**Kick-off: tethered sewer inspection crawler**

Water utilities inspect their larger sewers from a van and buy this equipment by public tender. They need a remotely driven crawler that carries a steerable camera at adjustable height, so that nobody has to enter the pipe. We plan for 150 a year.

**Access**
- It works in round concrete sewers of 600 to 900 mm bore. The operator must be able to bring the lens within 20 mm of the pipe's axis from the van.
- It is lowered on a rope through a 600 mm opening. It must swing level in a 1,000 mm chamber with its cable connected.
- Mass: 30 kg at most.
- It must pass over stones and silt 75 mm high between its running gear.

**Driving**
- At least 20 m/min, and 150 N of cable drag on level, dry concrete. It must steer at junctions.
- With the supply cut it must stand on a 10% fall, and the reel must still be able to haul it out.

**Viewing**
- All round the wall without ever stopping to unwind, and at least 120° to either side of straight ahead, with its own light.
- The camera mount must also carry an extra lamp of 0.8 kg.

**Environment**
- IP68 at 5 m of water, with grit and sewage on every outside surface.

**The van's equipment, which is fixed**
- Supply: 120 V DC, 280 W.
- Cable: 8 mm jacket, aramid strength member, supply cores, earth, a data pair and a video pair. The reel pulls with up to 1,000 N.

**Tender terms**
- Bidders state measurable values, and the buyer checks them at acceptance.
- Wear parts of the running gear, bearings and shaft seals must be standard sizes that the utility can buy from any dealer. Its own workshop must be able to change the camera and the running gear's wear parts with hand tools.

**Design reasoning**

**Getting the lens to the pipe's axis**

The axis lies 300 to 450 mm above the invert. Tyres on a 250 mm track ride up the curve by at least 450 − √(450² − 125²) = 18 mm in the largest pipe and 27 mm in the smallest. So the lens has to reach about 273 to 432 mm above the tyres' own floor.

I choose wheels over tracks. A flat track in a round pipe bears on its outer edge, while a crowned tyre finds its own contact. A 3.00-4 pneumatic tyre is 260 mm across and any dealer has it. It puts the axles 130 mm up, and a hull that reaches 42 mm below them clears 88 mm.

The deck then ends at 162 mm, and the lowered camera should sit close above it. A telescopic column would have about 60 mm of height in which to hide 200 mm of stroke, so it would need four stages or more, all in grit. A swinging parallelogram with 330 mm links would draw the camera back by 330 × (cos 9° − cos 50°) = 114 mm as it rises. A one-stage scissor keeps the top arm over the hull. With 330 mm between pins, working from 9° to 50°, it puts the camera's axis at 225 to 426 mm.

The hard moment for a scissor is the bottom. Camera, arm, links and extra lamp come to an estimated 6.7 kg, or 66 N. At 9° the arm rises 326 mm per radian of link, while the rod moves 19, so the rod needs 66 × 326 / 19.3 = 1,110 N. I set the rod's pin 6 mm above the link's centre line for this reason: on the line the rod would move only 12 mm per radian, and the force would be 1,800 N. A 15 W motor with a 285:1 gearhead gives 13.5 mN m × 285 × 0.6 = 2.3 N m. On a Tr12 x 3 screw at an efficiency of 0.27 that makes 1,300 N, with 1,900 N at the peak. An efficiency under one half also means that the load can't run the screw back, so the lift needs no brake. The stroke is 32 mm and takes 19 s.

The links are laser-cut 304, 4 mm thick, with reamed holes and 8 mm pins in polymer bushes. The arm is milled in two halves, because the camera's lead runs inside it along a bent channel that no drill could make. Outside, the lead is coiled: it holds 500 mm and spans 260 mm at full height.

**Four driven wheels in a 70 mm hull**

At 24 kg and a grip of 0.8 the tyres can push 188 N in all, which is 188 / 2 × 0.13 = 12.2 N m a side. More torque only spins them. I rate each side at 13 N m, which also covers skid steering: in a steady turn on the spot, each side needs about 9.4 N m.

Four wheel motors would need four sets of cables and seals in the wet. Two 32 mm motors lie side by side in the 66 mm bay instead. Each has a 150:1 gearhead and a 2:1 bevel pair to the rear axle. The gearhead sees about 6.5 N m of its 12, and about 13 of its 14 at the 25 N m peak. The supply is converted to 43 V, which brings a 10,700 rpm motor down to about 9,600 at its rated load, under the gearhead's limit of 10,000. Off load the drive has to hold it there by its encoder.

A chain to the front axle would need a tensioner. I use spur gears in a greased side pocket. Three idlers between 39 mm axle gears would each have to be at least (300 − 39) / 3 = 87 mm across, and the hull is 70 mm deep. Five idlers of 52.5 mm fit. With all of a side's peak torque at the front wheel, a tooth carries 25 / 0.0195 = 1,280 N, and an idler's bush twice that over 10 × 8 mm: 32 MPa, on a bush rated for 40. The gears and idler pins are case-hardened 16MnCr5.

At 150 a year casting tools don't pay, so the hull, lid and covers are milled from 6061. The bay is 56 mm deep, so its main corners get a radius of 8.5 mm for a stout cutter. Axles and seal carriers are turned stainless. Eight rim halves per crawler are spun from 1.5 mm steel.

**Water outside, nitrogen inside**

Five metres of water press with 0.5 bar. I fill hull and camera with nitrogen at 1 bar, so a tired seal leaks outward first. The actuator shares the hull's gas through a 3 mm hose, since a moving rod would otherwise draw suction. On the lid this gas pushes 0.1 MPa × 417 × 71 mm = 3,000 N, or about 210 N for each of fourteen M4 screws; two ribs stiffen the 4 mm plate. The lip seals run on hardened rings that can be replaced, not on the axles.

The reel's 1,000 N must not reach the cores. The aramid is combed out and potted in a stainless cone, which bears on a web in the plug. The cores lie slack ahead of it.

**A camera that never unwinds**

A ball head pans between two cheeks, and the whole fork rotates on a hollow spindle with a slip ring in it. A plain cable loop would be simpler, but it would have to be unwound. Two small gearmotors do the turning. A pin in an arc groove stops the pan just past 135° each way. Lamps sit in the cheek tips, and a ring of LEDs round the lens lights what it looks at. The camera plugs into the arm, keyed, and two set screws hold it.

With a full rim, the hub would come within 3 mm of the line of sight at 120° and hide the rear part of the picture. I specify a zoom module with a field of 50° at most, so the picture's rear edge then runs at 120° + 25° = 145°. It leaves the lens hood 19.5 mm out from the camera's axis and 23.4 mm behind the pan axis. At 42 mm out it lies 23.4 + 22.5 × tan 55° = 55.5 mm behind, where a full rim would begin at 28 mm. So the hub is milled flat along this edge, on the two sides that the lens swings to.

An extra lamp bolts to a 4 mm plate on the arm's cover, held by the cover's own four screws. The plate's ears stand out past the arm, with slots for two M6 screws 78 mm apart, so the nuts go on from below.

**Building and servicing it**

The hull fills from above: pinion block and motors, then the axles from the sides with gear and inner bearing already on, then idlers, covers, outer bearings and seals. Boards and lid follow, then lift, camera and wheels. In the lift, the nut that holds the lead screw would rub on its web, so it is turned back a tenth of a turn from contact, which leaves 0.1 mm, and bonded there. A wheel comes off with one M8 bolt. To change the camera, the socket's vent screw comes out first, or trapped gas resists the spigot.

**Against the memo**

- Lens on the axis: met. The worst case is the 900 mm pipe, where the lens stops at 426 + 18 = 444 mm, 6 mm low, or 13 if the upper limit sensor halts it first.
- 600 mm opening: met. The rope eye sits 40 mm off centre, so the crawler hangs about 8° askew and sweeps less than 530 mm across the diagonal.
- 1,000 mm chamber: met. With the lift down it is 891 mm from camera nose to bend guard, and about 905 on the diagonal as it swings level, which leaves 95 mm for the cable to turn upward. Steered round on the spot it would sweep 1,006 mm, so it can't do that there.
- Mass: 24 kg by estimate, to be weighed.
- 75 mm obstacles: met, with 88 mm.
- Speed: met, 190°/s × 0.13 m = 26 m/min.
- Pull: 188 N by calculation at a grip of 0.8, to be tested. On slime with half that grip it falls to about 94 N, and only weight would help.
- Steering at junctions: not shown yet. The torque is there, but a turn on the spot sweeps 1,006 mm, so the path through the buyer's tightest junction has to be worked out.
- Standing on a 10% fall: to be tested. It relies on friction in the 300:1 gearing, as there is no brake. The slope puts 24 × 9.81 × 0.1 × 0.13 / 2 / 300 = 5 mN m on each motor; if friction can't hold that, a power-off brake must be added.
- Hauling out: met. Even with locked wheels the drag is about 190 N, against 1,000 N from the reel.
- View: endless rotation is met. A clear picture at 120° is met by calculation, since the hub is cut back along the picture's rear edge. The pan reaches 135°, but past 120° the hub hides a growing part of that edge. The useful angle and the light are to be tested.
- Extra lamp: missed so far, and the lift's force is to be tested. The rated rod force covers its weight, with 190 N left for friction, and the plate on the arm takes its foot. What it lacks is a connector: its type and place, and whether the coiled lead and the converter can feed the lamp as well, have to be worked out.
- Supply: open. The converter gives 43 V × 5.2 A = 224 W, so the cable and the converter together must be at least 80% efficient. The loss has to be calculated from the cable's resistance, which the buyer must state.
- IP68 at 5 m: to be tested, the small pan seals above all. In air they hold back 1 bar, but are ordered without a pressure rating, so a rated type must be specified. So must a coating for all the bare aluminium outside, against sewage.
- Standard wear parts: met for the 3.00-4 tyres and the 6003 wheel bearings, of which the outer ones are C3. The camera's 6805 and 6801 bearings are standard sizes too, but need C3 clearance. Whether dealers stock those, the wheels' 22 x 32 x 7 seals in a pressure-rated type and the thin camera seals is to be confirmed. Missed for the spur gears and the rings under the seals, which are made to our drawings: stock types have to replace them.
- Workshop service: met for the camera, the wheels and their tyres, whose rims part at four M6 bolts. Missed for the wheel bearings, which are press fits and need a press. An inner ring that turns under load needs its tight seat, so the fits stay, and every crawler is to come with a puller and a press with hand-turned screws, neither of them drawn yet. Whether they free the bearings, above all the inner ones, which are bonded into the body, has to be tested, and until then this need counts as missed.

One weak spot remains in the lift. Its M8 connector carries 43 V, while most catalogue types are listed for 30 V, so its supplier must confirm it.

**A lamp with no plug, bearings that need a press and gears that no dealer stocks**

The lamp's connector isn't in the model that follows yet, the bearing tools have still to be designed and tried, and stock types have to replace the spur gears and the rings under the seals. All three hold up its release, because the brief asks for them.

design.py (build123d, millimetres) builds the pieces and their assembly, and ends with product, the parts list, where each made piece names the folder of its shop programs. Its other words: bodies: what moves as one, the first standing still; joins: how the copies of a body hold; joints: a tree, each at 0 in the pose drawn; stops: copies that meet at the end of a range; loops: pins that close a linkage; couples: gears, screws, belts and cables; rolls: how it runs on the floor; cables: drawn only; order: each copy with the way it comes from, and how far; show: about six seconds of the product at work; along: threaded on before the wire is fixed; yearly: how many are made in a year; spec: the ratings, loads, sizes and flows of such a product; drives: what moves each axis; tools: tool points with their payload. Part 1 of 4:

FILE: design.py
"""Tethered sewer crawler: four driven tyres, a scissor lift and a pan-and-rotate camera. The nose points to -x, the left side to -y."""
from math import acos, atan, atan2, cos, degrees, hypot, pi, radians, sin, sqrt, tan

from build123d import *


UP, DOWN, FRONT, REAR, LEFT, RIGHT = (0, 0, 1), (0, 0, -1), (-1, 0, 0), (1, 0, 0), (0, -1, 0), (0, 1, 0)
SIDES = (-1, 1)
PITCH = {2: 0.4, 2.5: 0.45, 3: 0.5, 4: 0.7, 5: 0.8, 6: 1, 8: 1.25}
CLEARANCE = {2: 2.4, 2.5: 2.9, 3: 3.4, 4: 4.5, 5: 5.5, 6: 6.6, 8: 9}
CAP_HEAD = {2: 3.8, 2.5: 4.5, 3: 5.5, 4: 7, 5: 8.5, 6: 10, 8: 13}
COUNTERBORE = {2: 4.2, 2.5: 5, 3: 6, 4: 7.5}
DRILL_POINT, TIGHT = 140, 0.02  # a seat for a bearing or dowel is this much under size
SEAL_GROOVE, SEAL_DEPTH = 2.1, 1.15  # for 1.5 mm O-rings
CORD_GROOVE, CORD_DEPTH = 2.7, 1.5  # for 2 mm cord

# Wheels
TYRE_R, CROWN_R, TREAD_DEPTH, TREAD_PITCHES, TREAD_ROW = 130, 65, 3.5, 32, 9.3
TYRE_WALL_INSIDE, TYRE_CROWN_INSIDE = [(59, 17), (87, 33.2), (114, 25)], [(114, -25), (120, 0), (114, 25)]  # arcs that the tube lies on
AXLE_X, WHEEL_Y = 150, 125
RIM_WALL, BEAD_R = 1.5, 50.8  # the bead seat of a 4 inch rim, 101.6 across
RIM_INSIDE = [(34, 0, 4), (BEAD_R - RIM_WALL - 0.5, 7, 4), (BEAD_R - RIM_WALL, 23.5, 5), (56.5, 25.5)]
SPACER_D, SPACER_Y, HUB_D = 74, 72.5, 30
WHEEL_BOLT_R, VALVE_R, VALVE_HOLE = 25, 33, 9
VALVE_D, VALVE_BEND, VALVE_SLOT, VALVE_BASE_R = 6, 5, 16, 45  # the tube's bent stem runs between the rim's halves, in a slot of each

# Tractor body; heights count from the axles
NOSE_X, TAIL_X, BELLY, DECK, BODY_HALF, NOSE_HALF, BOSS_R = -180, 262, -42, 28, 51, 28, 34
FLOOR, BAY_HALF, BAY_FRONT, BAY_REAR, BAY_CORNER = -28, 33, -161, 250, 8.5
LID_T, LID_RELIEF, COVER_T, COVER_BOSS_Y = 4, 0.4, 7, 64  # the lid drops in between the gear covers' bosses with this much room a side
LID_RIB_ENDS, LID_RIB_Y, LID_RIB_T, LID_RIB, LID_BAR, LID_CORNER = (-110, 240), 26, 3, 7, 18, 10.5  # two ribs and a cross bar under the lid, inside the bay
POCKET_Y, POCKET_ROOM = 41, 1  # gear pocket
LID_SCREWS = [(x, y) for x in (-85, -33, 33, 85, 183, 219, 255) for y in (-41, 41)]
BASE_SCREWS = [(x, s * y) for x, y in ((-174, 19), (186, 16)) for s in SIDES]
BLOCK_T, BLOCK_HIGH, BLOCK_FLAT, BLOCK_NOTCH, BLOCK_BEVEL, BLOCK_SCREW_Y = 10, 57, 14, 17, 6, 13.5
NOSE_PLATE_T, NOSE_PLATE_TOP, NOSE_SCREWS = 2, DECK + 12, [(s * 10, DECK + 7.5) for s in SIDES]  # in the block's notch, screwed to the lift's base
LEAD_SOCKET, LIFT_SOCKET, HOSE_ELBOW, FILL_VALVE = (238, 6), (128, 9), (128, -9), (232, -16)
SONDE_AT, ROPE_EYE = (28, 19), (-40, 8)  # y and z on the tail; the sonde stands clear of the aluminium, which would screen it
EARTH_SCREW, LUG_T, LUG_LENGTH = (243.5, -25), 0.8, 11
TETHER_Z, REAR_PLATE_T, REAR_BOLT_R, SOCKET_END, PLUG_END, GUARD_END = -10, 9, 25.5, 290, 385, 503
PLUG_NOSE, PLUG_NOSE_D, PLUG_KEY_R = 14, 22, 9.2  # the key pin meets its slot 1.8 before the contacts meet
TETHER_D, CORES_D, ANCHOR_AT, ANCHOR, ANCHOR_NECK, ANCHOR_MOUTH = 8, 3.5, 38, 22, 3, 12.4  # from the plug's nose; the jacket ends in the anchor's neck
GLAND_AT, GLAND_D, GLAND_SEAL, GLAND_SQUEEZE, GLAND_WASHER, GLAND_THREAD, GLAND_FLANGE = 80, 15, 10, 1, 1.6, 16, 8  # the gland behind it, M16 x 1

# Wheel drives
MODULE, AXLE_TEETH, IDLER_TEETH, GEAR_FACE, TRAIN_BACKLASH = 1.5, 26, 35, 8, 0.08
IDLER_BORE, IDLER_PIN_D, IDLER_PIN, IDLER_PIN_DEPTH = 10.02, 9.96, 22, 7  # an ISO 3547 bush closes to between 10.00 and 10.04, and so runs with 0.04 to 0.08 of play
IDLER_SLOT, IDLER_SEAT = 11.5, 5.4  # the middle pin locates the cover; the others bear on it in slots along the train
IDLER_XS = [k * MODULE * IDLER_TEETH for k in range(-2, 3)]
IDLER_Z = -sqrt((MODULE * (AXLE_TEETH + IDLER_TEETH) / 2) ** 2 - (AXLE_X - IDLER_XS[-1]) ** 2)
BEVEL_TEETH, PINION_TEETH, BEVEL_FACE, BEVEL_PIN_Y = 32, 16, 9, 18
MOTOR_Y, MOTOR_PLATE_X, MOTOR_PLATE_T, PINION_BLOCK_X, PINION_BLOCK_T, BULKHEAD_TOP = 16.5, 55, 10, 81.5, 35, 15
MOTOR_LENGTH, MOTOR_SHAFT, MOTOR_BOLT_R, PINION_PIN, PINION_D, NEEDLES_AT, NEEDLE_T = 118, 21.5, 13, 28.7, 10, (1.5, 22.8), 12
TANG, TANG_LENGTH, SLOT_HEAD = 6, 10.5, 15  # the gearhead's shaft has two flats, and floats in a slot in the pinion shaft's head
SLOT_WIDTH, SLOT_FLOOR = TANG + 0.06, TANG_LENGTH - 0.2 - SLOT_HEAD
NEEDLE_SEAT = 13.97  # R6, for two needle bearings HK1012 in light metal
AXLE_D, WHEEL_SEAT_D, BEVEL_SEAT_D, INNER_BEARING_Y, OUTER_BEARING_Y, AXLE_END = 17, 16, 14, 29.5, 52.5, 120
INNER_SEAT_D = 35.02  # H7: the inner bearing 6003 is pressed onto its axle first, and slides into the body with it
ANVIL_D, ANVIL_Y = 18, 20  # a way from the bay to each front axle's end, for the anvil that backs it as its outer bearing is pressed on
KEY, KEYWAY, KEYWAY_DEPTH, KEYWAY_R, GEAR_KEY_Y, WHEEL_KEY_Y = 5, 5.04, 2.3, 0.5, 44.6, 92.5  # DIN 6885: the hubs slide on, width D10
GEAR_KEY, WHEEL_KEY, GEAR_AT = 10, 36, INNER_BEARING_Y + 10.05
CARRIER_T, CARRIER_PILOT, CARRIER_BOLT_R, SEAL_TRACK_D, SEAL_TRACK, SEAL_D = 7.5, 1.5, 27, 22, 10, 32  # for a lip seal 22 x 32 x 7

# Boards
BOARD_T, BOARD_SPACER, STACK_SPACER, BRICK_SPACER, RING_SPACER = 1.6, 5, 20, 3, 2.5
NOSE_BOARD, NOSE_BOARD_X, TAIL_BOARD, TAIL_BOARD_X, BOARD_INSET = (62, 60), -96, (70, 60), 211, 4.5
BRICK, BRICK_HOLE = (57.9, 36.8, 12.7), (23.62, 13.08)  # the converter is a DOSA quarter brick
# Its pins 1 to 8 from the pin side, with their diameters: plus in, on/off, minus in, minus out, minus sense, trim, plus sense, plus out
BRICK_PINS = [((25.4, 7.62 * k), 1) for k in (1, 0, -1)] + [((-25.4, 3.81 * k), 1.5 if abs(k) == 2 else 1) for k in range(-2, 3)]
BRICK_PIN, PIN_ROOM = 5.6, 0.3  # the pins stand 1 above the board
BRIDGE_X, BRAKE_SCREW, BRAKE_RESISTOR = -10, (-20, 16.5), (21, 16, 5)  # the wheels' bridge on the drive board; the resistor is a TO-247
SUPPLY_PLUGS = {"tether": (11, 0), "drive": (-14, -24), "camera": (-12, 23)}
DRIVE_PLUGS = {"supply": (21.8, 0), "motor": (8, 22), "brake": (21.8, 16.5), "ribbon": (-24.8, 0)}  # a motor on each side
CONTROL_PLUGS = {"encoder": (14, 11), "front sensor": (-16, 19), "rear sensor": (14, 22), "sonde": (-14, 2), "lift": (13, -22)}
RIBBON = "A B +12V GND SDA SCL RUN R1 R2 L2 L1 DOWN UP GND UB UA"  # its ways, between drive board and control board
CAMERA_PLUGS = {"slip ring": (1, -11), "rotate": (-15, 2), "pan": (-13, -15), "zoom": (-23, -0.5), "left lamp": (22, 3), "right lamp": (-19.5, -10.5)}
LAMP_PLUG, RING_LED_R, RING_WIRE_R = 11, 14.8, 17.6
RING_PAD, RING_PAD_R, RING_PAD_ANGLES, PAD_SQUEEZE = 6, 18, (67.5, 112.5, 247.5, 292.5), 0.5  # gap pads behind the ring board, between its LEDs

# Scissor lift; places are in the product's frame
LINK, LINK_T, LINK_ANGLE, LINK_LOW, LINK_HIGH, LINK_CRANK = 330, 4, 29, 9, 50, 2.5
PIVOT_X, PIVOT_Z, PIN_D, BUSH_D = 170, 172, 8, 10
INNER_Y, OUTER_Y = 22.5, 27.5  # inner faces of the links
TIE_AT, ROD_AT = (168.5, 14), (70, 6)  # along and above the inner link
ACTUATOR_X, ACTUATOR_Z, ACTUATOR_D = -170, 179, 30
BASE_Z, BASE_T = TYRE_R + DECK + LID_T, 3
ARM_PIN_Z = PIVOT_Z + LINK * sin(radians(LINK_ANGLE))
SLIDER_X, SLIDER_LOW, SLIDER_HIGH = (PIVOT_X - LINK * cos(radians(a)) for a in (LINK_ANGLE, LINK_LOW, LINK_HIGH))
# Two Hall switches in blind pockets see the magnet in a slider pin through the lid, from 5 to 8 before each stop; they need no setting
LIMIT_SENSORS, SENSOR_D, SENSOR, SENSOR_POCKET, MAGNET_D, MAGNET_T = [(round(x), 13.5) for x in (SLIDER_LOW, SLIDER_HIGH)], 6, 10, 3, 8, 3
CAMERA_LEAD_D, COIL_R = 4, 12  # wound wide and even, to bends of three diameters
COIL_TURNS, COIL_TOP_X, PLUG_BOOT, PLUG_BOOT_Z = 6, 199, 24, 17  # the coil's lower turns lie behind the lift

# Actuator, measured from its front pin
HOUSING_FRONT, DISC_AT, TUBE_AT, HOUSING_END, THRUST_AT, COLLAR_END, NUT_LOW, TUBE_END = 32, 120, 123, 136, 138, 146, 146.5, 198.5
CAP_RING_D, CAP_RING, CAP_LEAD, CAP_LEAD_ANGLE = 26.8, 2, 1.5, 18  # the bore and groove of the cap's O-ring lie behind a lead-in of ISO 3601-2
ROD_D, PISTON, LEAD, EYE_HALF, LIFT_BOLT_R, WEB_T, SCREW_NUT_T = 20, 8, 3, 7, 8.5, 5, 8
CAP_NOSE, ROD_SEAL_AT, ROD_SEAL_D, WIPER_AT, WIPER_D, ROD_GROOVE = 16, 2, 25, 10, 26, 4  # from the tube's end; grooves of ISO 5597 and ISO 6195 C for a 20 rod
LIFT_LEAD_D, HOSE_D, HOSE_GRIP, ELBOW_Z, ELBOW_LEG, WAIST_HALF, WAIST_AT, GAS_HOLE_R = 2.8, 3, 8, 7.5, 13, 3.5, 13, 10.1
LEAD_PORT, HOSE_PORT = (-2, 8.7), (-2, -8.7)  # M5, in the housing's front wall; the hose lets it breathe the hull's nitrogen

# Top arm; heights count from its pins
BEAM_HALF, KEEL_HALF, BEAM_TOP, BEAM_BOTTOM, KEEL_BOTTOM, BEAM_FRONT, BEAM_END, KEEL_END = 26.5, 7, 23.5, 3.5, -9, -108, 182, -22
CARRIER_X, CARRIER_BOTTOM, CARRIER_TOP, CARRIER_HALF, CARRIER_TIP = -194, 15.5, 39.5, 31.5, -8
COVER_END, TONGUE_END, TONGUE_HALF, SHEET = -116, -86, 26, 1.5  # the cover's legs end first; its top runs on over the beam
ARM_COVER_SCREWS = [(x, y) for x in (-184, -103) for y in (-22, 22)]
LAMP_PLATE_X, LAMP_PLATE_T, LAMP_FOOT_Y = -143.5, 4, 39  # for the extra lamp, on the arm cover
CARRIER_SCREWS = [(-95, 31.5), (-32, 19.8)]
CARRIER_DRAINS = [(CARRIER_X + 11, s * 11) for s in SIDES]  # in the front corners of its pocket, which so empties level or hung nose down
BEAM_SCREWS, KEEL_SCREWS, BEAM_DOWELS = [(-68, 18.5), (88, 9.5)], [(-170, -3.5), (-29, -3)], [(20, 8.5), (145, 8.5)]
BEAM_END_SCREW, SEAM_HALF, SEAM_MOUTH, MOUTH_DEPTH = (175.5, 11), 0.8, [(-24, 8), (-3, 8), (28, 0.8)], 2  # the seam along the top opens toward the front
WIREWAY = [(-190, 1.5), (-180.5, 1.5, 22), (-162, 10.8, 22), (-25, 10.8, 40), (15, 17.5, 40), (190, 17.5)]
SOCKET_SCREWS = [(y, 23.5) for y in (-22, 22)]
LENS_Z, SOCKET_T, SOCKET_LENGTH, SPIGOT_D, LOCK_AT = 1.5, 10, 23, 40, 12.5
SPIGOT_SEAL_D, SPIGOT_STEP = 38, 9  # the O-rings sit on a step, and so pass the lock screws' holes untouched
SPIGOT_ROOT_D, SPIGOT_LEAD = 35.5, 0.9  # 17% of squeeze, over a lead-in of 30 degrees
CAMERA_KEY = (0, -12)  # a dowel that enters the spigot before its O-rings and contacts meet
WELL_D, WELL = 17, 11  # behind the connector insert: room for its solder cups, filled with resin
VENT, VENT_SEAL = (10, -12.5), 1  # lets the air out of the socket as the spigot goes in, and is shut afterwards
KEEL_FRONT = CARRIER_X + WELL + 0.5

# Camera, measured forward from the end of its spigot
CAMERA_X, CAMERA_R, CAMERA_ROLL, CAMERA_PAN = -200, 50, 14, 100
SPIGOT, BARREL_AT, FORK_AT, HUB_END, PAN_AT, CHEEK_END, CAMERA_END, TIP_R = 17, 18, 41, 112, 140, 163, 188, 47
HEAD_R, HEAD_HALF, RIB_PITCH, CHEEK_Y, CHEEK_T, CHEEK_HALF = 48, 31, 7, 31.5, 6, 29
CHEEK_TIP, CHEEK_CORNER = CHEEK_END - 3, 14  # the cover closes round the plate's end, so the lamp gasket lies on one face
CHEEK_BOSS_D, CHEEK_BOSS, PAN_TRACK_D, PAN_TRACK = 26, 3.5, 15, 4  # a lip seal 15 x 21 x 3 in a boss that reaches into the head
CHEEK_COVER_SCREWS = [(53 + 32 * k, v) for k in range(4) for v in (-22, 22)]
LAMP_OUT, LAMP_V, LAMP_FLOOR, GASKET_T = 7, 10.5, 177.5, 0.5
LAMP_SCREWS = [(s * v, out) for v, out in ((19.5, 8.2), (26.5, 3.3)) for s in SIDES]  # across and outward
LAMP_BORE, LAMP_HALF, LAMP_CORNER = 9, 39, 14
CHEEK_SCREWS = [(u, v) for u in (62, 92) for v in (-24, 24)]
BACK_SCREWS = [(u, v) for u in (-14, 14) for v in (-36, 36)]
BARREL_BOLT_R, STACK_R, STACK_ANGLES, GEAR_BOLT_R, SMALL_BOLT_R = 26.5, 23, (30, 150, 270), 9.5, 6
FINE, FINE_BACKLASH, SUN_TEETH, SMALL_TEETH, PAN_TEETH, PAN_IDLER_TEETH = 0.5, 0.04, 64, 16, 56, 44
ROTATE_R = FINE * (SUN_TEETH + SMALL_TEETH) / 2
PAN_IDLERS = [PAN_AT - FINE * (PAN_TEETH + PAN_IDLER_TEETH) / 2 - k * FINE * PAN_IDLER_TEETH for k in range(2)]
PAN_MOTOR_AT = PAN_IDLERS[1] - FINE * (PAN_IDLER_TEETH + SMALL_TEETH) / 2
SPINDLE_D, ROTATE_TRACK_D, ROTATE_TRACK, ROTATE_SEAL_D, ROTATE_SEAL = 25, 30, 5.5, 40, 4  # a lip seal 30 x 40 x 4 on a hardened ring
DRAINS, DRAIN_D = [(s * 7.5, 12) for s in SIDES], 8  # in the barrel's underside
BEARINGS_AT, RETAINER_AT, STACK_AT, SMALL_MOTOR_LENGTH, SMALL_FLAT, LAMP_WIRE_R, LAMP_WIRE_OUT, STOP_R = 30, 44, 46, 33, 1.25, 9, 12.7, 18.3
LENS_FACE, WINDOW_SEAT, MODULE_SHELF, MODULE_FLOOR, BEZEL_BOLT_R, MODULE_BOLT_R, WHEEL_BOLT_V = 33, 28.6, 20, -32, 27, 18.8, 3.5
CLEAR_PAN, FIELD, HOOD_D = 120, 50, 21  # panned this far, the lens still sees its whole field past the hub


# ---------------------------------------------------------------- sketches and features that many pieces use

def polar(r, angle):
    return r * cos(radians(angle)), r * sin(radians(angle))


def ring_of(r, count, start=0):
    return [polar(r, start + k * 360 / count) for k in range(count)]


def level(points, z):
    return [(x, y, z) for x, y in points]


def flank(points, y):
    return [(x, y, z) for x, z in points]


def frame(origin, z_dir, x_dir):
    return Plane(origin=origin, x_dir=x_dir, z_dir=z_dir).location


def toward(point, way):
    return Plane(origin=point, z_dir=way).location


def chain(corners, closed=True):
    """Edges through corners (u, v), (u, v, fillet) or (u, v, -chamfer)."""
    points, stops, edges = [Vector(c[0], c[1]) for c in corners], [], []
    for k, (p, corner) in enumerate(zip(points, corners)):
        if len(corner) == 2:
            stops.append((p, p))
            continue
        a, b = (points[k - 1] - p).normalized(), (points[(k + 1) % len(points)] - p).normalized()
        half, size = acos(a.dot(b)) / 2, corner[2]
        run = size / tan(half) if size > 0 else -size
        stops.append((p + a * run, p + b * run))
        crown = p + (a + b).normalized() * (size / sin(half) - size)
        edges.append(Edge.make_three_point_arc(stops[k][0], crown, stops[k][1]) if size > 0 else Edge.make_line(*stops[k]))
    pairs = zip(stops, stops[1:] + stops[:1] if closed else stops[1:])
    return Wire(edges + [Edge.make_line(a[1], b[0]) for a, b in pairs if (a[1] - b[0]).length > 1e-6])


def outline(corners, plane=Plane.XY):
    face = Face(chain(corners))
    return plane * (face if face.normal_at().Z > 0 else -face)


def turned(corners):
    """The half section (radius, height) of a round piece."""
    return outline(corners, Plane.XZ)


def side_plane(y):
    """Sketches on it are drawn in x and z, and extrude toward -y."""
    return Plane.XZ.offset(-y)


def mirrored(half):
    """A whole outline from its half on the side of positive v."""
    return half + [(c[0], -c[1], *c[2:]) for c in reversed(half)]


def box_corners(u0, v0, u1, v1, r):
    return [(u0, v0, r), (u1, v0, r), (u1, v1, r), (u0, v1, r)]


def groove(d, z0, z1, root):
    """Corners of a ring groove from diameter d to diameter root."""
    return [(d / 2, z0), (root / 2, z0), (root / 2, z1), (d / 2, z1)]


def sink(way, mouths, steps):
    """Round holes, entered from the side `way`; steps are (radius, depth)."""
    tool = Solid.revolve(turned([(0, 0), *[(r, -depth) for r, depth in steps]]), 360, Axis.Z)
    add([toward(mouth, way) * tool for mouth in mouths], mode=Mode.SUBTRACT)


def point_of(d, depth):
    return [(d / 2, depth), (0, depth + d / 2 / tan(radians(DRILL_POINT / 2)))]


def bore(way, mouths, d, depth):
    sink(way, mouths, [(d / 2, 0), (d / 2, depth), (0, depth)])


def drill(way, mouths, d, depth):
    sink(way, mouths, [(d / 2, 0), *point_of(d, depth)])


def seat(way, mouths, d, depth, lead=0.5):
    sink(way, mouths, [(d / 2 + lead, 0), (d / 2, lead), (d / 2, depth), (0, depth)])


def tap(way, mouths, m, grip):
    """Blind threads for screws that go in by grip."""
    core, depth = round(m - PITCH[m] + 0.001, 1 if m > 3 else 2), grip + 1.5 * PITCH[m] + 0.1
    sink(way, mouths, [(m / 2, 0), (m / 2, depth), (core / 2, depth), *point_of(core, depth + 1.5 * PITCH[m] + 0.1)])


def counterbore(way, mouths, m, head, depth):
    big, small = COUNTERBORE[m] / 2, CLEARANCE[m] / 2
    sink(way, mouths, [(big, 0), (big, head), (small, head), (small, depth), (0, depth)])


def countersink(way, mouths, m, depth):
    big, small = 1.12 * m, CLEARANCE[m] / 2
    sink(way, mouths, [(big, 0), (small, big - small), (small, depth), (0, depth)])


def annulus(inner_d, width, plane):
    with BuildSketch(plane) as ring:
        Circle(inner_d / 2 + width)
        Circle(inner_d / 2, mode=Mode.SUBTRACT)
    return ring.sketch


def stadium(length, width, plane, angle=0):
    with BuildSketch(plane) as slot:
        SlotOverall(length, width, rotation=angle)
    return slot.sketch


def involute_half_angle(r, module, teeth, backlash):
    pitch_r, pressure = module * teeth / 2, radians(20)
    roll = acos(min(1, pitch_r * cos(pressure) / r))
    return (pi * module / 2 - backlash) / (2 * pitch_r) + tan(pressure) - pressure - tan(roll) + roll


def spur_outline(module, teeth, backlash, z=0):
    """Involute teeth of 20 degrees; the middle of one lies on +x."""
    pitch_r = module * teeth / 2
    tip, root = pitch_r + module, pitch_r - 1.25 * module
    foot, step, edges = max(root, pitch_r * cos(radians(20))), 2 * pi / teeth, []
    spot = lambda r, angle: Vector(r * cos(angle), r * sin(angle), z)
    half = lambda r: involute_half_angle(r, module, teeth, backlash)
    for k in range(teeth):
        for s in SIDES:
            edges.append(Edge.make_three_point_arc(*[spot(r, k * step + s * half(r)) for r in (foot, pitch_r, tip)]))
            if foot > root:
                edges.append(Edge.make_line(*[spot(r, k * step + s * half(foot)) for r in (root, foot)]))
        edges.append(Edge.make_three_point_arc(*[spot(tip, k * step + s * half(tip)) for s in (-1, 0, 1)]))
        edges.append(Edge.make_three_point_arc(*[spot(root, k * step + a) for a in (half(foot), step / 2, step - half(foot))]))
    face = Face(Wire(edges))
    return face if face.normal_at().Z > 0 else -face


def meshing(phase, teeth, direction, other_teeth):
    """The angle of a gear that lies in `direction` from one standing at `phase`."""
    return direction + 180 + 180 / other_teeth - (phase - direction) * teeth / other_teeth


def d_bore(d, flat, z):
    """A round hole with a flat on +x."""
    with BuildSketch(Plane.XY.offset(z)) as hole:
        Circle(d / 2)
        with Locations((flat, 0)):
            Rectangle(d, d, align=(Align.MAX, Align.CENTER), mode=Mode.INTERSECT)
    return hole.sketch


def keyway(bore_d, length):
    """DIN 6885 hub keyway on +x."""
    extrude(outline(box_corners(0, -KEYWAY / 2, bore_d / 2 + KEYWAY_DEPTH, KEYWAY / 2, KEYWAY_R)), length, mode=Mode.SUBTRACT)


# ---------------------------------------------------------------- tractor body

def pocket_outline(grow, y):
    """Round the gear train of one side."""
    with BuildSketch(side_plane(y)) as pocket:
        with Locations((-AXLE_X, 0), (AXLE_X, 0)):
            Circle(MODULE * (AXLE_TEETH + 2) / 2 + POCKET_ROOM + grow)
        with Locations([(x, IDLER_Z) for x in IDLER_XS]):
            Circle(MODULE * (IDLER_TEETH + 2) / 2 + POCKET_ROOM / 2 + grow)
        fillet([v for v in pocket.vertices() if abs(v.Y) > 1], 8 - grow)
    return pocket.sketch


def lid_cord_line(grow=0):
    return box_corners(BAY_FRONT - 3 - grow, -BAY_HALF - 2.6 - grow, BAY_REAR + 3 + grow, BAY_HALF + 2.6 + grow, 12 + grow)


def flank_outline(y, rear_x):
    """The body's side: round at the front axle, with a ramp up from the belly."""
    touch = polar(BOSS_R, -60)
    heel = AXLE_X + touch[0] - (touch[1] - BELLY) / tan(radians(30))
    with BuildSketch(side_plane(y)) as side:
        rear = [(rear_x, BELLY), (rear_x, DECK)] if rear_x else [(heel, BELLY), (AXLE_X + touch[0], touch[1]), (AXLE_X, DECK)]
        add(outline([(-AXLE_X, DECK), (-AXLE_X - touch[0], touch[1]), (-heel, BELLY), *rear]))
        with Locations([(-AXLE_X, 0)] if rear_x else [(-AXLE_X, 0), (AXLE_X, 0)]):
            Circle(BOSS_R)
        if rear_x:
            add(outline([(NOSE_X, BELLY), (rear_x, BELLY), (rear_x, DECK), (NOSE_X, DECK)]), mode=Mode.INTERSECT)
        else:
            fillet([v for v in side.vertices() if abs(v.Y - DECK) < 1e-6], 8.5)
    return side.sketch, heel


PLATE_SCREWS = [((a + b) / 2, IDLER_Z + dz) for a, b in zip(IDLER_XS, IDLER_XS[1:]) for dz in (-25, 25)]
BOSS_SCREWS = [(s * (AXLE_X + polar(29, a)[0]), polar(29, a)[1]) for s in SIDES for a in (40, 138, 243, 320)]
CARRIER_BOLTS = ring_of(CARRIER_BOLT_R, 4)
REAR_BOLTS = ring_of(REAR_BOLT_R, 4, 45)
PLATE_BOLTS_AT, BLOCK_BOLTS_AT = [MOTOR_PLATE_T / 2], [PINION_BLOCK_T / 4, 3 * PINION_BLOCK_T / 4]
BULKHEAD_SCREWS = [(x + z, 0) for x, bolts in ((MOTOR_PLATE_X, PLATE_BOLTS_AT), (PINION_BLOCK_X, BLOCK_BOLTS_AT)) for z in bolts]
MOTOR_BOLTS = [(s * MOTOR_Y + u, v) for s in SIDES for u, v in ring_of(MOTOR_BOLT_R, 4, 45)]


def four(u, v, x=0):
    return [(x + a * u, b * v) for a in SIDES for b in SIDES]


STACK_HOLE = [size / 2 - BOARD_INSET for size in NOSE_BOARD]
NOSE_HOLES, TAIL_HOLES = four(*STACK_HOLE, NOSE_BOARD_X), four(*BRICK_HOLE, TAIL_BOARD_X)


def make_body():
    r, wall = BAY_CORNER, INNER_BEARING_Y - 1.5
    bay = [(BAY_FRONT, 25.5, r), (-137, 25.5, 2), (-127, BAY_HALF, r), (124, BAY_HALF, r), (132, wall, 2), (168, wall, 2), (176, BAY_HALF, r), (BAY_REAR, BAY_HALF, r)]
    with BuildPart() as body:
        side, heel = flank_outline(0, TAIL_X)
        extrude(side, BODY_HALF, both=True)
        ramp_top = BELLY + (-NOSE_X - heel) * tan(radians(30))
        extrude(outline([(NOSE_X, DECK), (NOSE_X, ramp_top), (-heel, BELLY), (-heel, DECK)], Plane.XZ), NOSE_HALF, both=True)
        # Bay for drives and boards, and the groove of the lid's cord
        extrude(outline(mirrored(bay), Plane.XY.offset(FLOOR)), DECK - FLOOR, mode=Mode.SUBTRACT)
        deck = Plane.XY.offset(DECK)
        extrude(outline(lid_cord_line(CORD_GROOVE / 2), deck) - outline(lid_cord_line(-CORD_GROOVE / 2), deck), -CORD_DEPTH, mode=Mode.SUBTRACT)
        tap(UP, level(LID_SCREWS, DECK), 4, 6)
        tap(UP, level(BASE_SCREWS[:2], DECK), 6, 9)
        tap(UP, level(BULKHEAD_SCREWS, FLOOR), 5, 7)
        tap(UP, level(NOSE_HOLES + TAIL_HOLES + [BRAKE_SCREW], FLOOR), 3, 7.7)
        tap(UP, level([EARTH_SCREW], FLOOR), 4, 5.2)
        # Gear pockets with bearing seats
        for s in SIDES:
            way, face = (0, s, 0), s * BODY_HALF
            extrude(pocket_outline(0, face), BODY_HALF - POCKET_Y, dir=(0, -s, 0), mode=Mode.SUBTRACT)
            extrude(pocket_outline(1 + CORD_GROOVE, face) - pocket_outline(1, face), CORD_DEPTH, dir=(0, -s, 0), mode=Mode.SUBTRACT)
            axles = [(x, s * POCKET_Y, 0) for x in (-AXLE_X, AXLE_X)]
            seat(way, axles, INNER_SEAT_D, POCKET_Y - INNER_BEARING_Y)  # for bearings 6003
            bore(way, axles, 30, POCKET_Y - wall + 1)
            bore(way, axles[:1], ANVIL_D, POCKET_Y - ANVIL_Y)
            idlers = [(x, s * POCKET_Y, IDLER_Z) for x in IDLER_XS]
            seat(way, idlers, IDLER_PIN_D - TIGHT, IDLER_PIN_DEPTH, 0.3)
            bore(way, idlers, 5, POCKET_Y - BAY_HALF)  # for a drift
            tap(way, flank(PLATE_SCREWS + BOSS_SCREWS, face), 4, 9)
        # Ends
        bore(FRONT, [(NOSE_X, s * BLOCK_SCREW_Y, 0) for s in SIDES], CLEARANCE[4], BAY_FRONT - NOSE_X)
        bore(REAR, [(TAIL_X, 0, TETHER_Z)], 20, TAIL_X - BAY_REAR)
        tap(REAR, [(TAIL_X, u, TETHER_Z + v) for u, v in REAR_BOLTS], 5, 7)
        bore(REAR, [(TAIL_X, *SONDE_AT)], 8, 18)
        tap(REAR, [(TAIL_X, *ROPE_EYE)], 8, 13)
    return body.part


def make_lid():
    half, boss_x, (front, rear) = BODY_HALF - LID_RELIEF, BASE_SCREWS[2][0], LID_RIB_ENDS
    inner, outer = (LID_RIB_Y + s * LID_RIB_T / 2 for s in SIDES)
    with BuildPart() as lid:
        extrude(outline(mirrored([(NOSE_X, NOSE_HALF), (NOSE_X + 10, half), (TAIL_X, half)])), LID_T)
        chamfer(lid.edges().group_by(Axis.Z)[-1], 1.5)
        chamfer(lid.edges().group_by(Axis.Z)[0], 0.6)  # lead-in
        # Two ribs keep it flat; the bar between them carries the boss for the lift's rear screws
        rib = [(boss_x - LID_BAR / 2, inner, LID_CORNER), (front, inner, 1), (front, outer, 1), (rear, outer, 1), (rear, inner, 1), (boss_x + LID_BAR / 2, inner, LID_CORNER)]
        extrude(outline(mirrored(rib)), -LID_RIB)
        extrude(stadium(46, 14, Plane(origin=(boss_x, 0, 0)), 90), -11)
        bore(UP, level(LID_SCREWS, LID_T), CLEARANCE[4], LID_T)
        bore(UP, level(BASE_SCREWS[:2], LID_T), CLEARANCE[6], LID_T)
        tap(UP, level(BASE_SCREWS[2:], LID_T), 6, 9)
        for mouths, d in (([LEAD_SOCKET], 12), ([FILL_VALVE, LIFT_SOCKET], 8), ([HOSE_ELBOW], 5)):  # threads of the fittings
            bore(UP, level(mouths, LID_T), d, LID_T)
        bore(DOWN, level(LIMIT_SENSORS, 0), SENSOR_D, SENSOR_POCKET)
    return lid.part


def make_gear_cover():
    boss = COVER_BOSS_Y - BODY_HALF
    with BuildPart() as cover:
        extrude(flank_outline(0, None)[0], COVER_T)
        with BuildSketch(Plane.XZ):
            with Locations((-AXLE_X, 0), (AXLE_X, 0)):
                Circle(BOSS_R)
        extrude(amount=boss)
        seat(LEFT, [(x, -boss, 0) for x in (-AXLE_X, AXLE_X)], 35 - TIGHT, boss)  # for bearings 6003
        tap(LEFT, [(x + u, -boss, v) for x in (-AXLE_X, AXLE_X) for u, v in CARRIER_BOLTS], 4, 8.9)
        counterbore(LEFT, flank(BOSS_SCREWS, -boss), 4, boss - COVER_T, boss)
        bore(LEFT, flank(PLATE_SCREWS, -COVER_T), CLEARANCE[4], COVER_T)
        # For the idler pins
        seat(RIGHT, [(0, 0, IDLER_Z)], IDLER_BORE, IDLER_SEAT, 0.4)
        with BuildSketch(Plane.XZ):
            with Locations([(x, IDLER_Z) for x in IDLER_XS if x]):
                SlotOverall(IDLER_SLOT, IDLER_BORE)
        extrude(amount=IDLER_SEAT, mode=Mode.SUBTRACT)
    return cover.part


def make_front_block():
    """Stands on the nose, its thickness along z and the robot's up along y; a notch leaves two ears at its top."""
    with BuildPart() as block:
        plan = [(-NOSE_HALF, 0), (NOSE_HALF, 0), (NOSE_HALF, BLOCK_T - BLOCK_BEVEL), (BLOCK_FLAT, BLOCK_T), (-BLOCK_FLAT, BLOCK_T), (-NOSE_HALF, BLOCK_T - BLOCK_BEVEL)]
        extrude(outline(plan, side_plane(DECK + LID_T + BASE_T)), BLOCK_HIGH)
        extrude(outline(box_corners(-BLOCK_NOTCH, DECK, BLOCK_NOTCH, DECK + 20, 6.2)), BLOCK_T, mode=Mode.SUBTRACT)
        extrude(annulus(35, SEAL_GROOVE, Plane.XY), SEAL_DEPTH, mode=Mode.SUBTRACT)
        tap(DOWN, [(s * BLOCK_SCREW_Y, 0, 0) for s in SIDES], 4, 6)
    return block.part


def make_nose_plate():
    """Shields the actuator's eye; it lies as the front block does."""
    half, low = BLOCK_NOTCH - 1.5, DECK + 1.5
    with BuildPart() as plate:
        extrude(outline([(-half, low, 5), (half, low, 5), (half, NOSE_PLATE_TOP, 1.5), (-half, NOSE_PLATE_TOP, 1.5)]), NOSE_PLATE_T)
        bore(UP, level(NOSE_SCREWS, NOSE_PLATE_T), CLEARANCE[3], NOSE_PLATE_T)
    return plate.part


def make_rear_plate():
    """The tether socket, M30 x 1.5."""
    t, end, r = REAR_PLATE_T, SOCKET_END - TAIL_X, PLUG_NOSE_D / 2
    floor = end - PLUG_NOSE - 0.2
    with BuildPart() as plate:
        revolve(turned([(7, 0), (32, 0, -0.5), (32, t, -1), (13.8, t), (13.8, t + 3), (15, t + 4.2), (15, end, -1.2), (r, end, -0.6), (r, floor), (7, floor)]), Axis.Z)
        extrude(annulus(28, SEAL_GROOVE, Plane.XY), SEAL_DEPTH, mode=Mode.SUBTRACT)
        bore(UP, level(REAR_BOLTS, t), CLEARANCE[5], t)
        drill(UP, [(0, PLUG_KEY_R, floor)], 2.5 - TIGHT, 5)
    return plate.part


PLUG_LENGTH = PLUG_END - SOCKET_END + PLUG_NOSE - GLAND_FLANGE
GLAND_NUT_AT = GLAND_AT + GLAND_SEAL - GLAND_SQUEEZE + GLAND_WASHER
GLAND_THREAD_AT, JACKET_END = GLAND_NUT_AT - 2.6, ANCHOR_AT + ANCHOR - ANCHOR_NECK


def make_plug_housing():
    """The web inside takes the anchor's pull on its front, and the gland's seal on its back."""
    nose, end, d, web = PLUG_NOSE, PLUG_LENGTH, PLUG_NOSE_D - 0.08, ANCHOR_AT + ANCHOR
    with BuildPart() as housing:
        revolve(turned([(7, 0), (d / 2, 0, -0.6), *groove(d, 8.5, 10.65, PLUG_NOSE_D - 2.4), (d / 2, nose), (13.5, nose), (13.5, nose + 3), (12, nose + 3), (12, end, -0.5),
                        (GLAND_THREAD / 2, end), (GLAND_THREAD / 2, GLAND_THREAD_AT), (GLAND_D / 2, GLAND_THREAD_AT), (GLAND_D / 2, GLAND_AT), (4.25, GLAND_AT), (4.25, web), (7, web)]), Axis.Z)
        extrude(stadium(15, 2.7, Plane(origin=(0, 6.5, 0), x_dir=UP, z_dir=RIGHT)), 6, mode=Mode.SUBTRACT)  # for the socket's key pin
    return housing.part


def make_anchor_cone():
    """The tether's aramid is combed out in it and potted; a pull wedges the resin tighter."""
    neck = TETHER_D / 2 + 0.1
    with BuildPart() as cone:
        revolve(turned([(ANCHOR_MOUTH / 2, 0), (6.95, 0), (6.95, ANCHOR, -0.4), (neck, ANCHOR), (neck, ANCHOR - ANCHOR_NECK)]), Axis.Z)
    return cone.part


def make_gland_nut():
    """Screwed home, it squeezes the seal onto the jacket; its tail is the bend guard's barb. z = 0 is under its flange."""
    tip, end = GLAND_NUT_AT - PLUG_LENGTH, GLAND_FLANGE
    with BuildPart() as nut:
        revolve(turned([(4.25, tip), (GLAND_THREAD / 2, tip, -0.7), *groove(GLAND_THREAD, -2, 0, GLAND_THREAD - 1.6)[:3], (12, 0, -0.3), (12, end, -0.5), (8, end), (8, end + 10),
                        (8.7, end + 10), (8.7, end + 11), (7.2, end + 16), (4.25, end + 16)]), Axis.Z)
        flats(11, 0, end)  # for a 22 spanner
    return nut.part


def make_plug_nut():
    with BuildPart() as nut:
        revolve(turned([(15, 0), (18, 0, -1), (18, 22, -1.5), (12.15, 22), (12.15, 18), (15.2, 18), (15.2, 14), (15, 14)]), Axis.Z)
        flats(17, 12, 22)  # for a 34 spanner
    return nut.part


# ---------------------------------------------------------------- wheel drives

def axle(inner_end):
    r, seat_r, collar = AXLE_D / 2, WHEEL_SEAT_D / 2, BODY_HALF
    with BuildPart() as shaft:
        revolve(turned([*inner_end, (r, INNER_BEARING_Y - 1.5, -0.5), (r, collar), (10.5, collar), (10.5, OUTER_BEARING_Y), (r, OUTER_BEARING_Y), (r, SPACER_Y - 0.5, -0.3),
                        (seat_r - 0.01, SPACER_Y - 0.5), (seat_r - 0.01, AXLE_END, -0.6), (0, AXLE_END)]), Axis.Z)
        # DIN 6885 keyways; the gear's key has square ends, and bears over its whole length
        key_floor = lambda top, z: Plane(origin=(top - 3, 0, z), x_dir=UP, z_dir=REAR)
        extrude(outline(box_corners(-GEAR_KEY / 2 - 1.3, -KEY / 2, GEAR_KEY / 2 + 1.3, KEY / 2, 1.3), key_floor(r, GEAR_KEY_Y)), 4, mode=Mode.SUBTRACT)
        extrude(stadium(WHEEL_KEY, KEY, key_floor(seat_r, WHEEL_KEY_Y)), 4, mode=Mode.SUBTRACT)
        tap(UP, [(0, 0, AXLE_END)], 8, 12)
        if len(inner_end) > 1:
            bore(REAR, [(r, 0, BEVEL_PIN_Y)], 5, AXLE_D)
    return shaft.part


def make_front_axle():
    return axle([(0, INNER_BEARING_Y - 1.5)])


def make_drive_axle():
    r = BEVEL_SEAT_D / 2 - 0.01
    return axle([(0, 1), (r, 1, -0.5), (r, INNER_BEARING_Y - 1.5)])


GEAR_HUB, GEAR_LENGTH = POCKET_Y + 1 - GEAR_AT, BODY_HALF - 0.05 - GEAR_AT


def make_axle_gear():
    with BuildPart() as gear:
        extrude(spur_outline(MODULE, AXLE_TEETH, TRAIN_BACKLASH, GEAR_HUB), GEAR_FACE)
        revolve(turned([(0, 0), (11.3, 0), (11.3, GEAR_HUB, 0.6), (13, GEAR_HUB), (13, GEAR_HUB + GEAR_FACE), (11.3, GEAR_HUB + GEAR_FACE, 0.6), (11.3, GEAR_LENGTH), (0, GEAR_LENGTH)]), Axis.Z)
        bore(UP, [(0, 0, GEAR_LENGTH)], AXLE_D + 0.02, GEAR_LENGTH)
        keyway(AXLE_D, GEAR_LENGTH)
    return gear.part


def make_idler_gear():
    with BuildPart() as gear:
        extrude(spur_outline(MODULE, IDLER_TEETH, TRAIN_BACKLASH, 0.8), GEAR_FACE)
        Cylinder(9, GEAR_FACE + 1.6, align=(Align.CENTER, Align.CENTER, Align.MIN))
        bore(UP, [(0, 0, 10)], 12, 10)
    return gear.part


def make_idler_pin():
    """Pressed into the body; its other end bears in the cover."""
    with BuildPart() as pin:
        revolve(turned([(0, 0), (IDLER_PIN_D / 2, 0, -0.5), (IDLER_PIN_D / 2, IDLER_PIN, -0.8), (0, IDLER_PIN)]), Axis.Z)
    return pin.part


def bulkhead(thickness, bolts_at):
    """Stands across the bay, with two arches for cables; x is the robot's y, z runs to the tail."""
    half = BAY_HALF - 0.05
    arches = [c for s in SIDES for c in ((s * 19 - 7, FLOOR), (s * 19 - 7, FLOOR + 9, 3.2), (s * 19 + 7, FLOOR + 9, 3.2), (s * 19 + 7, FLOOR))]
    extrude(outline([(-half, FLOOR, -1), *arches, (half, FLOOR, -1), (half, BULKHEAD_TOP, -2), (-half, BULKHEAD_TOP, -2)]), thickness)
    bore(RIGHT, [(0, BULKHEAD_TOP, z) for z in bolts_at], CLEARANCE[5], BULKHEAD_TOP - FLOOR)


def make_motor_plate():
    with BuildPart() as plate:
        bulkhead(MOTOR_PLATE_T, PLATE_BOLTS_AT)
        counterbore(UP, level(MOTOR_BOLTS, MOTOR_PLATE_T), 3, 3.2, MOTOR_PLATE_T)
        seat(UP, [(s * MOTOR_Y, 0, MOTOR_PLATE_T) for s in SIDES], 16, MOTOR_PLATE_T)
    return plate.part


def make_pinion_block():
    with BuildPart() as block:
        bulkhead(PINION_BLOCK_T, BLOCK_BOLTS_AT)
        seat(UP, [(s * MOTOR_Y, 0, PINION_BLOCK_T) for s in SIDES], NEEDLE_SEAT, PINION_BLOCK_T)
    return block.part


def make_pinion_shaft():
    """The needles run on it; z = 0 is the block's front face."""
    r, collar, apex = PINION_D / 2, NEEDLES_AT[0] - 0.1, AXLE_X - PINION_BLOCK_X
    with BuildPart() as shaft:
        revolve(turned([(0, -SLOT_HEAD), (9, -SLOT_HEAD, -0.5), (9, -0.3), (6.5, -0.3, 0.6), (6.5, collar), *groove(PINION_D, collar, collar + 1.1, PINION_D - 0.4)[1:], (r, apex - 17, -0.5), (0, apex - 17)]), Axis.Z)
        extrude(outline(box_corners(-SLOT_WIDTH / 2, -SLOT_HEAD - 1, SLOT_WIDTH / 2, SLOT_FLOOR, 0.5), Plane.XZ), 10, both=True, mode=Mode.SUBTRACT)
        bore(REAR, [(r, 0, apex - PINION_PIN)], 4, PINION_D)
    return shaft.part


def make_seal_carrier():
    """Its pilot centres it in the bearing's seat."""
    pilot, r = -CARRIER_PILOT, SEAL_D / 2
    with BuildPart() as carrier:
        revolve(turned([(14.7, pilot), (17.47, pilot, -0.3), (17.47, 0), (BOSS_R, 0, -0.3), (BOSS_R, CARRIER_T, -0.6), (r, CARRIER_T, -0.5), (r, 0), (14.7, 0)]), Axis.Z)
        extrude(annulus(39, SEAL_GROOVE, Plane.XY), SEAL_DEPTH, mode=Mode.SUBTRACT)
        counterbore(UP, level(CARRIER_BOLTS, CARRIER_T), 4, 4.4, CARRIER_T)
    return carrier.part


def seal_track(bore_d, d, length):
    """A hardened, ground ring for a lip seal to run on, with a lead-in of 20 degrees."""
    with BuildPart() as ring:
        revolve(turned([(bore_d / 2 + 0.02, 0), (d / 2, 0), (d / 2, length - 1.1), (d / 2 - 0.4, length), (bore_d / 2 + 0.02, length)]), Axis.Z)
    return ring.part


def make_seal_sleeve():
    """Goes on after the outer bearing; the axle's bolt clamps it between that and the wheel spacer."""
    return seal_track(AXLE_D, SEAL_TRACK_D, SEAL_TRACK)


# ---------------------------------------------------------------- wheels

WHEEL_BOLTS = ring_of(WHEEL_BOLT_R, 4, 45)
SPACER_WEB = AXLE_END - SPACER_Y + 0.5  # longer than its seat, so that the axle's bolt clamps it


def make_wheel_spacer():
    face, r = WHEEL_Y - RIM_WALL - SPACER_Y, SPACER_D / 2
    with BuildPart() as spacer:
        revolve(turned([(WHEEL_SEAT_D / 2, 0), (r, 0, -0.6), (r, face - 5), (r - 5, face), (HUB_D / 2 - 0.05, face), (HUB_D / 2 - 0.05, face + 14.5, -0.5),
                        (12.5, face + 14.5, -0.5), (12.5, SPACER_WEB), (WHEEL_SEAT_D / 2, SPACER_WEB)]), Axis.Z)
        keyway(WHEEL_SEAT_D, SPACER_WEB)
        tap(UP, level(WHEEL_BOLTS, face), 6, 13)
    return spacer.part


def rim_outside():
    """The rim's face toward the tyre, one wall from its inside."""
    line = [(HUB_D / 2 + 0.15, 0), *RIM_INSIDE]
    slopes = [atan2(b[1] - a[1], b[0] - a[0]) for a, b in zip(line, line[1:])]
    corners = []
    for corner, before, after in zip(line, [slopes[0], *slopes], [*slopes, slopes[-1]]):
        reach, way = RIM_WALL / cos((after - before) / 2), (after + before) / 2
        bend = (corner[2] + (RIM_WALL if after > before else -RIM_WALL),) if len(corner) > 2 else ()
        corners.append((corner[0] + reach * sin(way), corner[1] - reach * cos(way), *bend))
    return line, corners


def make_rim_half():
    inside, outside = rim_outside()
    with BuildPart() as rim:
        revolve(turned(inside + outside[::-1]), Axis.Z)
        bore(UP, level(WHEEL_BOLTS, 0), CLEARANCE[6], RIM_WALL)
        extrude(stadium(VALVE_SLOT, VALVE_HOLE, Plane(origin=(VALVE_R + (VALVE_SLOT - VALVE_HOLE) / 2, 0, -RIM_WALL))), 10, mode=Mode.SUBTRACT)
    return rim.part

def make_tyre():
    """Diamond tread, with ribs down the shoulders and rings round the walls; at 0.8 bar its beads grip the rim."""
    crown = TYRE_R - CROWN_R
    on_crown = lambda r, w: (crown + sqrt(r * r - w * w), w)
    base, step = CROWN_R - TREAD_DEPTH, 360 / TREAD_PITCHES
    heel, lip = [(r + 0.05, z + RIM_WALL - 0.05, *bend) for r, z, *bend in rim_outside()[1][-2:]]
    bead, rings = [(58, 27.5), lip, heel, (BEAD_R - 0.3, 14), TYRE_WALL_INSIDE[0]], []
    with BuildPart() as tyre:
        with BuildSketch(Plane.XZ):
            with BuildLine():
                ThreePointArc(on_crown(base, -29), on_crown(base, 0), on_crown(base, 29))
                ThreePointArc(*TYRE_CROWN_INSIDE)
                for s in SIDES:
                    at = lambda *points: [(r, s * w, *bend) for r, w, *bend in points]
                    ThreePointArc(*at(on_crown(base, 29), (110, 34.6), (99, 37.5)))
                    Polyline(*at((99, 37.5), (98, 38.8), (96, 39), (95, 38)))
                    wall = ThreePointArc(*at((95, 38), (76, 37), bead[0]))
                    rings += [wall @ 0.1, wall @ 0.8]
                    add(chain(at(*bead), closed=False))
                    ThreePointArc(*at(*TYRE_WALL_INSIDE))
            make_face()
            with Locations(rings):
                Circle(0.9)
        revolve(axis=Axis.Z)
        knobs = []
        for row in range(-3, 4):
            lean = degrees(atan2(row * TREAD_ROW, sqrt(CROWN_R ** 2 - (row * TREAD_ROW) ** 2)))
            r, w = on_crown(CROWN_R, row * TREAD_ROW)
            long, wide = pi * r / TREAD_PITCHES - 1.9, TREAD_ROW - 1.3
            diamond = [(0, -long), (wide, 0), (0, long), (-wide, 0)]
            if abs(row) == 3:
                diamond = [(row / 3 * u, v) for u, v in ((0, -long), (2, -long), (2, long), (0, long), (-wide, 0))]
            top = Plane(origin=(r, 0, w), x_dir=(-sin(radians(lean)), 0, cos(radians(lean))), z_dir=(cos(radians(lean)), 0, sin(radians(lean))))
            knobs.append(Rot(0, 0, step / 2 * (row % 2)) * Solid.extrude(outline(diamond, top), top.z_dir * -(TREAD_DEPTH + 1.8)))
        for s in SIDES:
            rib = outline([(r, s * w) for r, w in ((121.5, 29), (119, 33.5), (112, 37), (103, 38.6), (102, 35.5), (116, 28))], side_plane(3.6))
            knobs += [Rot(0, 0, step * k / 4) * Solid.extrude(rib, (0, -7.2, 0)) for k in (1, 3)]
        with PolarLocations(0, TREAD_PITCHES):
            add(knobs, clean=False)
    return tyre.part


def make_inner_tube():
    """Pumped up against the tyre, with the rubber base of its valve."""
    with BuildPart() as tube:
        with BuildSketch(Plane.XZ):
            with BuildLine():
                ThreePointArc(*TYRE_CROWN_INSIDE)
                for s in SIDES:
                    ThreePointArc(*[(r, s * w) for r, w in TYRE_WALL_INSIDE])
                Polyline(*mirrored([TYRE_WALL_INSIDE[0], (BEAD_R + 0.2, 14.1)]))
            make_face()
            offset(amount=-1.5, mode=Mode.SUBTRACT)
        revolve(axis=Axis.Z)
        with Locations(toward((VALVE_BASE_R, 0, 0), REAR)):
            Cone(4.5, 7, BEAD_R + 1 - VALVE_BASE_R, align=(Align.CENTER, Align.CENTER, Align.MIN))
        bore(FRONT, [(VALVE_BASE_R, 0, 0)], VALVE_D + 0.05, BEAD_R - VALVE_BASE_R)
    return tube.part


def make_valve_stem():
    """Bent brass, from the tube's base to its thread 8V1; the air way and core are left out."""
    path = Plane.XZ * chain([(BEAD_R, 0), (VALVE_R, 0, VALVE_BEND), (VALVE_R, 11)], closed=False)
    with BuildPart() as stem:
        add(make_cord(path, VALVE_D))
        with Locations((VALVE_R, 0, 0)):
            add(lathe_part([(0, 11), (VALVE_D / 2, 11), (3.85, 12), (3.85, 22), (0, 22)]))
    return stem.part


# ---------------------------------------------------------------- scissor lift

INNER_WAIST, INNER_TIP = (LINK / 2, 21.5), (LINK + 9.5, 9)


def on_inner_link(point, angle):
    c, s = cos(radians(angle)), sin(radians(angle))
    return PIVOT_X - point[0] * c + point[1] * s, PIVOT_Z + point[0] * s + point[1] * c


def under_lowered_link(along):
    """A point of the inner link's lower edge, in the base's coordinates."""
    half = INNER_WAIST[1] + (INNER_TIP[1] - INNER_WAIST[1]) * (along - INNER_WAIST[0]) / (INNER_TIP[0] - INNER_WAIST[0])
    x, z = on_inner_link((along, -half), LINK_LOW)
    return x, z - BASE_Z


def actuator_length(angle):
    x, z = on_inner_link(ROD_AT, angle)
    return hypot(x - ACTUATOR_X, z - ACTUATOR_Z)


SHUT, AS_DRAWN, OPEN = (actuator_length(a) for a in (LINK_LOW, LINK_ANGLE, LINK_HIGH))
CAP_AT, CAP_THREAD_END = NUT_LOW + PISTON + OPEN - SHUT, TUBE_END - CAP_LEAD - CAP_RING


def slider_slot(y, z):
    return stadium(SLIDER_HIGH - SLIDER_LOW + BUSH_D + 1, BUSH_D + 0.1, Plane(origin=((SLIDER_LOW + SLIDER_HIGH) / 2, y, z), x_dir=REAR, z_dir=LEFT))


def make_lift_base():
    pins, eye, rail_out, lug = PIVOT_Z - BASE_Z, ACTUATOR_Z - BASE_Z, INNER_Y + LINK_T, INNER_Y - 1
    rest = [under_lowered_link(along) for along in (201.5, 207.5)]  # the lowered links lie on it
    rail_end = rest[0][0]
    rail = [(-165.5, BASE_T), (rail_end, BASE_T), *rest, (rest[1][0] - 9, pins + 9, 4.5), (-165.5, pins + 9, -3)]
    with BuildPart() as base:
        extrude(outline(mirrored([(NOSE_X, rail_out, -2), (rail_end, rail_out), (-22, lug, 8), (193, lug, -2)])), BASE_T)
        extrude(outline([(-20, BASE_T), (PIVOT_X + 9.5, BASE_T), (PIVOT_X + 9.5, pins + 9.5, 9.4), (PIVOT_X - 12, pins + 9.5), (PIVOT_X - 20, 15.5, 10), (-20, 6)], Plane.XZ), lug, both=True)
        for s in SIDES:
            extrude(outline(rail, side_plane(s * INNER_Y)), LINK_T, dir=(0, s, 0))
            ears = [(ACTUATOR_X - 10, BASE_T), (ACTUATOR_X + 10, BASE_T), (ACTUATOR_X + 10, eye + 10, -4), (ACTUATOR_X - 10, eye + 10, -4)]
            extrude(outline(ears, side_plane(s * (EYE_HALF + 0.1))), 5.9, dir=(0, s, 0))
        extrude(outline(mirrored([(-159.9, 15.5, 3.2), (PIVOT_X - 12, 15.5, 5.5)])), 30, mode=Mode.SUBTRACT)
        for s in SIDES:
            extrude(slider_slot(s * INNER_Y, pins), LINK_T, dir=(0, s, 0), mode=Mode.SUBTRACT)
        bore(LEFT, [(PIVOT_X, -lug, pins)], BUSH_D, 2 * lug)
        bore(LEFT, [(ACTUATOR_X, -13, eye)], PIN_D, 26)
        bore(UP, level(BASE_SCREWS, BASE_T), CLEARANCE[6], BASE_T)
        tap(FRONT, [(NOSE_X, y, z - DECK - LID_T) for y, z in NOSE_SCREWS], 3, 6)
    return base.part


def make_outer_link():
    """A flat bar whose ears are cranked, one up and one down."""
    half = [(157, -10, 8), (174, 1, 8), (174, 16.2, 8.9), (156, 16.2, 6), (147, 10, 10)]
    with BuildPart() as link:
        extrude(outline(half + [(-u, -v, r) for u, v, r in half]), LINK_T)
        bore(UP, level(ring_of(LINK / 2, 2, LINK_CRANK), LINK_T), PIN_D, LINK_T)
        bore(UP, [(0, 0, LINK_T)], BUSH_D, LINK_T)
    return link.part


def make_inner_link():
    with BuildPart() as link:
        extrude(outline(mirrored([(-9, 8.5, 8.4), (*INNER_WAIST, 60), (*INNER_TIP, 8.9)])), LINK_T)
        bore(UP, level([(0, 0), ROD_AT, (LINK / 2, 0), (LINK, 0)], LINK_T), PIN_D, LINK_T)
        bore(UP, [(*TIE_AT, LINK_T)], 5, LINK_T)
        extrude(stadium(34, 6, Plane(origin=(110, 2, 0))), LINK_T, mode=Mode.SUBTRACT)
    return link.part


def make_cross_tie():
    out = INNER_Y + LINK_T - 0.1
    with BuildPart() as tie:
        revolve(turned(mirrored([(0, out), (2.515, out, -0.4), (2.515, INNER_Y), (3.5, INNER_Y)])), Axis.Z)
    return tie.part


def clip_groove(z):
    return groove(PIN_D - 0.04, z, z + 0.75, 6)  # for E-clips DIN 6799 6


def through_pin(grip):
    r, end = PIN_D / 2 - 0.02, grip + 2.2
    with BuildPart() as pin:
        revolve(turned(mirrored([(0, end), (r, end, -0.4), *clip_groove(grip + 0.05)[::-1]])), Axis.Z)
    return pin.part


def make_link_pin():
    return through_pin(INNER_Y + LINK_T)


def make_arm_pin():
    return through_pin(OUTER_Y + LINK_T)


def make_actuator_pin():
    return through_pin(13)


HEADED_GRIP, MAGNET_HEAD = 2 * LINK_T + 1, MAGNET_T + 1.5


def headed_pin(head):
    r, end = PIN_D / 2 - 0.02, HEADED_GRIP + 2.2
    revolve(turned([(0, -head), (6.5, -head, -0.8), (6.5, 0), (r, 0), *clip_groove(HEADED_GRIP + 0.1), (r, end, -0.4), (0, end)]), Axis.Z)


def make_headed_pin():
    with BuildPart() as pin:
        headed_pin(3)
    return pin.part


def make_magnet_pin():
    """The right slider's pin, with the limit sensors' magnet in its head."""
    with BuildPart() as pin:
        headed_pin(MAGNET_HEAD)
        bore(DOWN, [(0, 0, -MAGNET_HEAD)], MAGNET_D + 0.2, MAGNET_T)
    return pin.part


SLEEVE = INNER_Y - EYE_HALF - 1.1


def make_pin_sleeve():
    with BuildPart() as sleeve:
        revolve(turned([(4.1, 0), (6, 0, -0.3), (6, SLEEVE, -0.3), (4.1, SLEEVE)]), Axis.Z)
    return sleeve.part


def flats(half, z0, z1):
    """Two flats that leave a tongue between them, across y."""
    with Locations([(0, s * (half + 15), (z0 + z1) / 2) for s in SIDES]):
        Box(40, 30, z1 - z0, mode=Mode.SUBTRACT)


def make_motor_housing():
    r = ACTUATOR_D / 2
    with BuildPart() as housing:
        # The mouth is threaded M26 x 1
        revolve(turned([(0, -10), (10, -10, -3), (10, HOUSING_FRONT), (r, HOUSING_FRONT, -1), (r, HOUSING_END), (13.4, HOUSING_END, -0.3), (13.4, HOUSING_END - 2.5), (13, HOUSING_END - 2.5),
                        (13, DISC_AT + 4), (12.5, DISC_AT + 4), (12.5, DISC_AT), (11.5, DISC_AT), (11.5, HOUSING_FRONT + 5), (0, HOUSING_FRONT + 5)]), Axis.Z)
        flats(EYE_HALF - 1, -10, HOUSING_FRONT)
        flats(WAIST_HALF, WAIST_AT, HOUSING_FRONT)  # room for the fittings
        bore(RIGHT, [(0, 10, 0)], BUSH_D, 20)
        bore(DOWN, level([LEAD_PORT, HOSE_PORT], HOUSING_FRONT), 5, 5)
    return housing.part


LIFT_BOLTS = ring_of(LIFT_BOLT_R, 3)
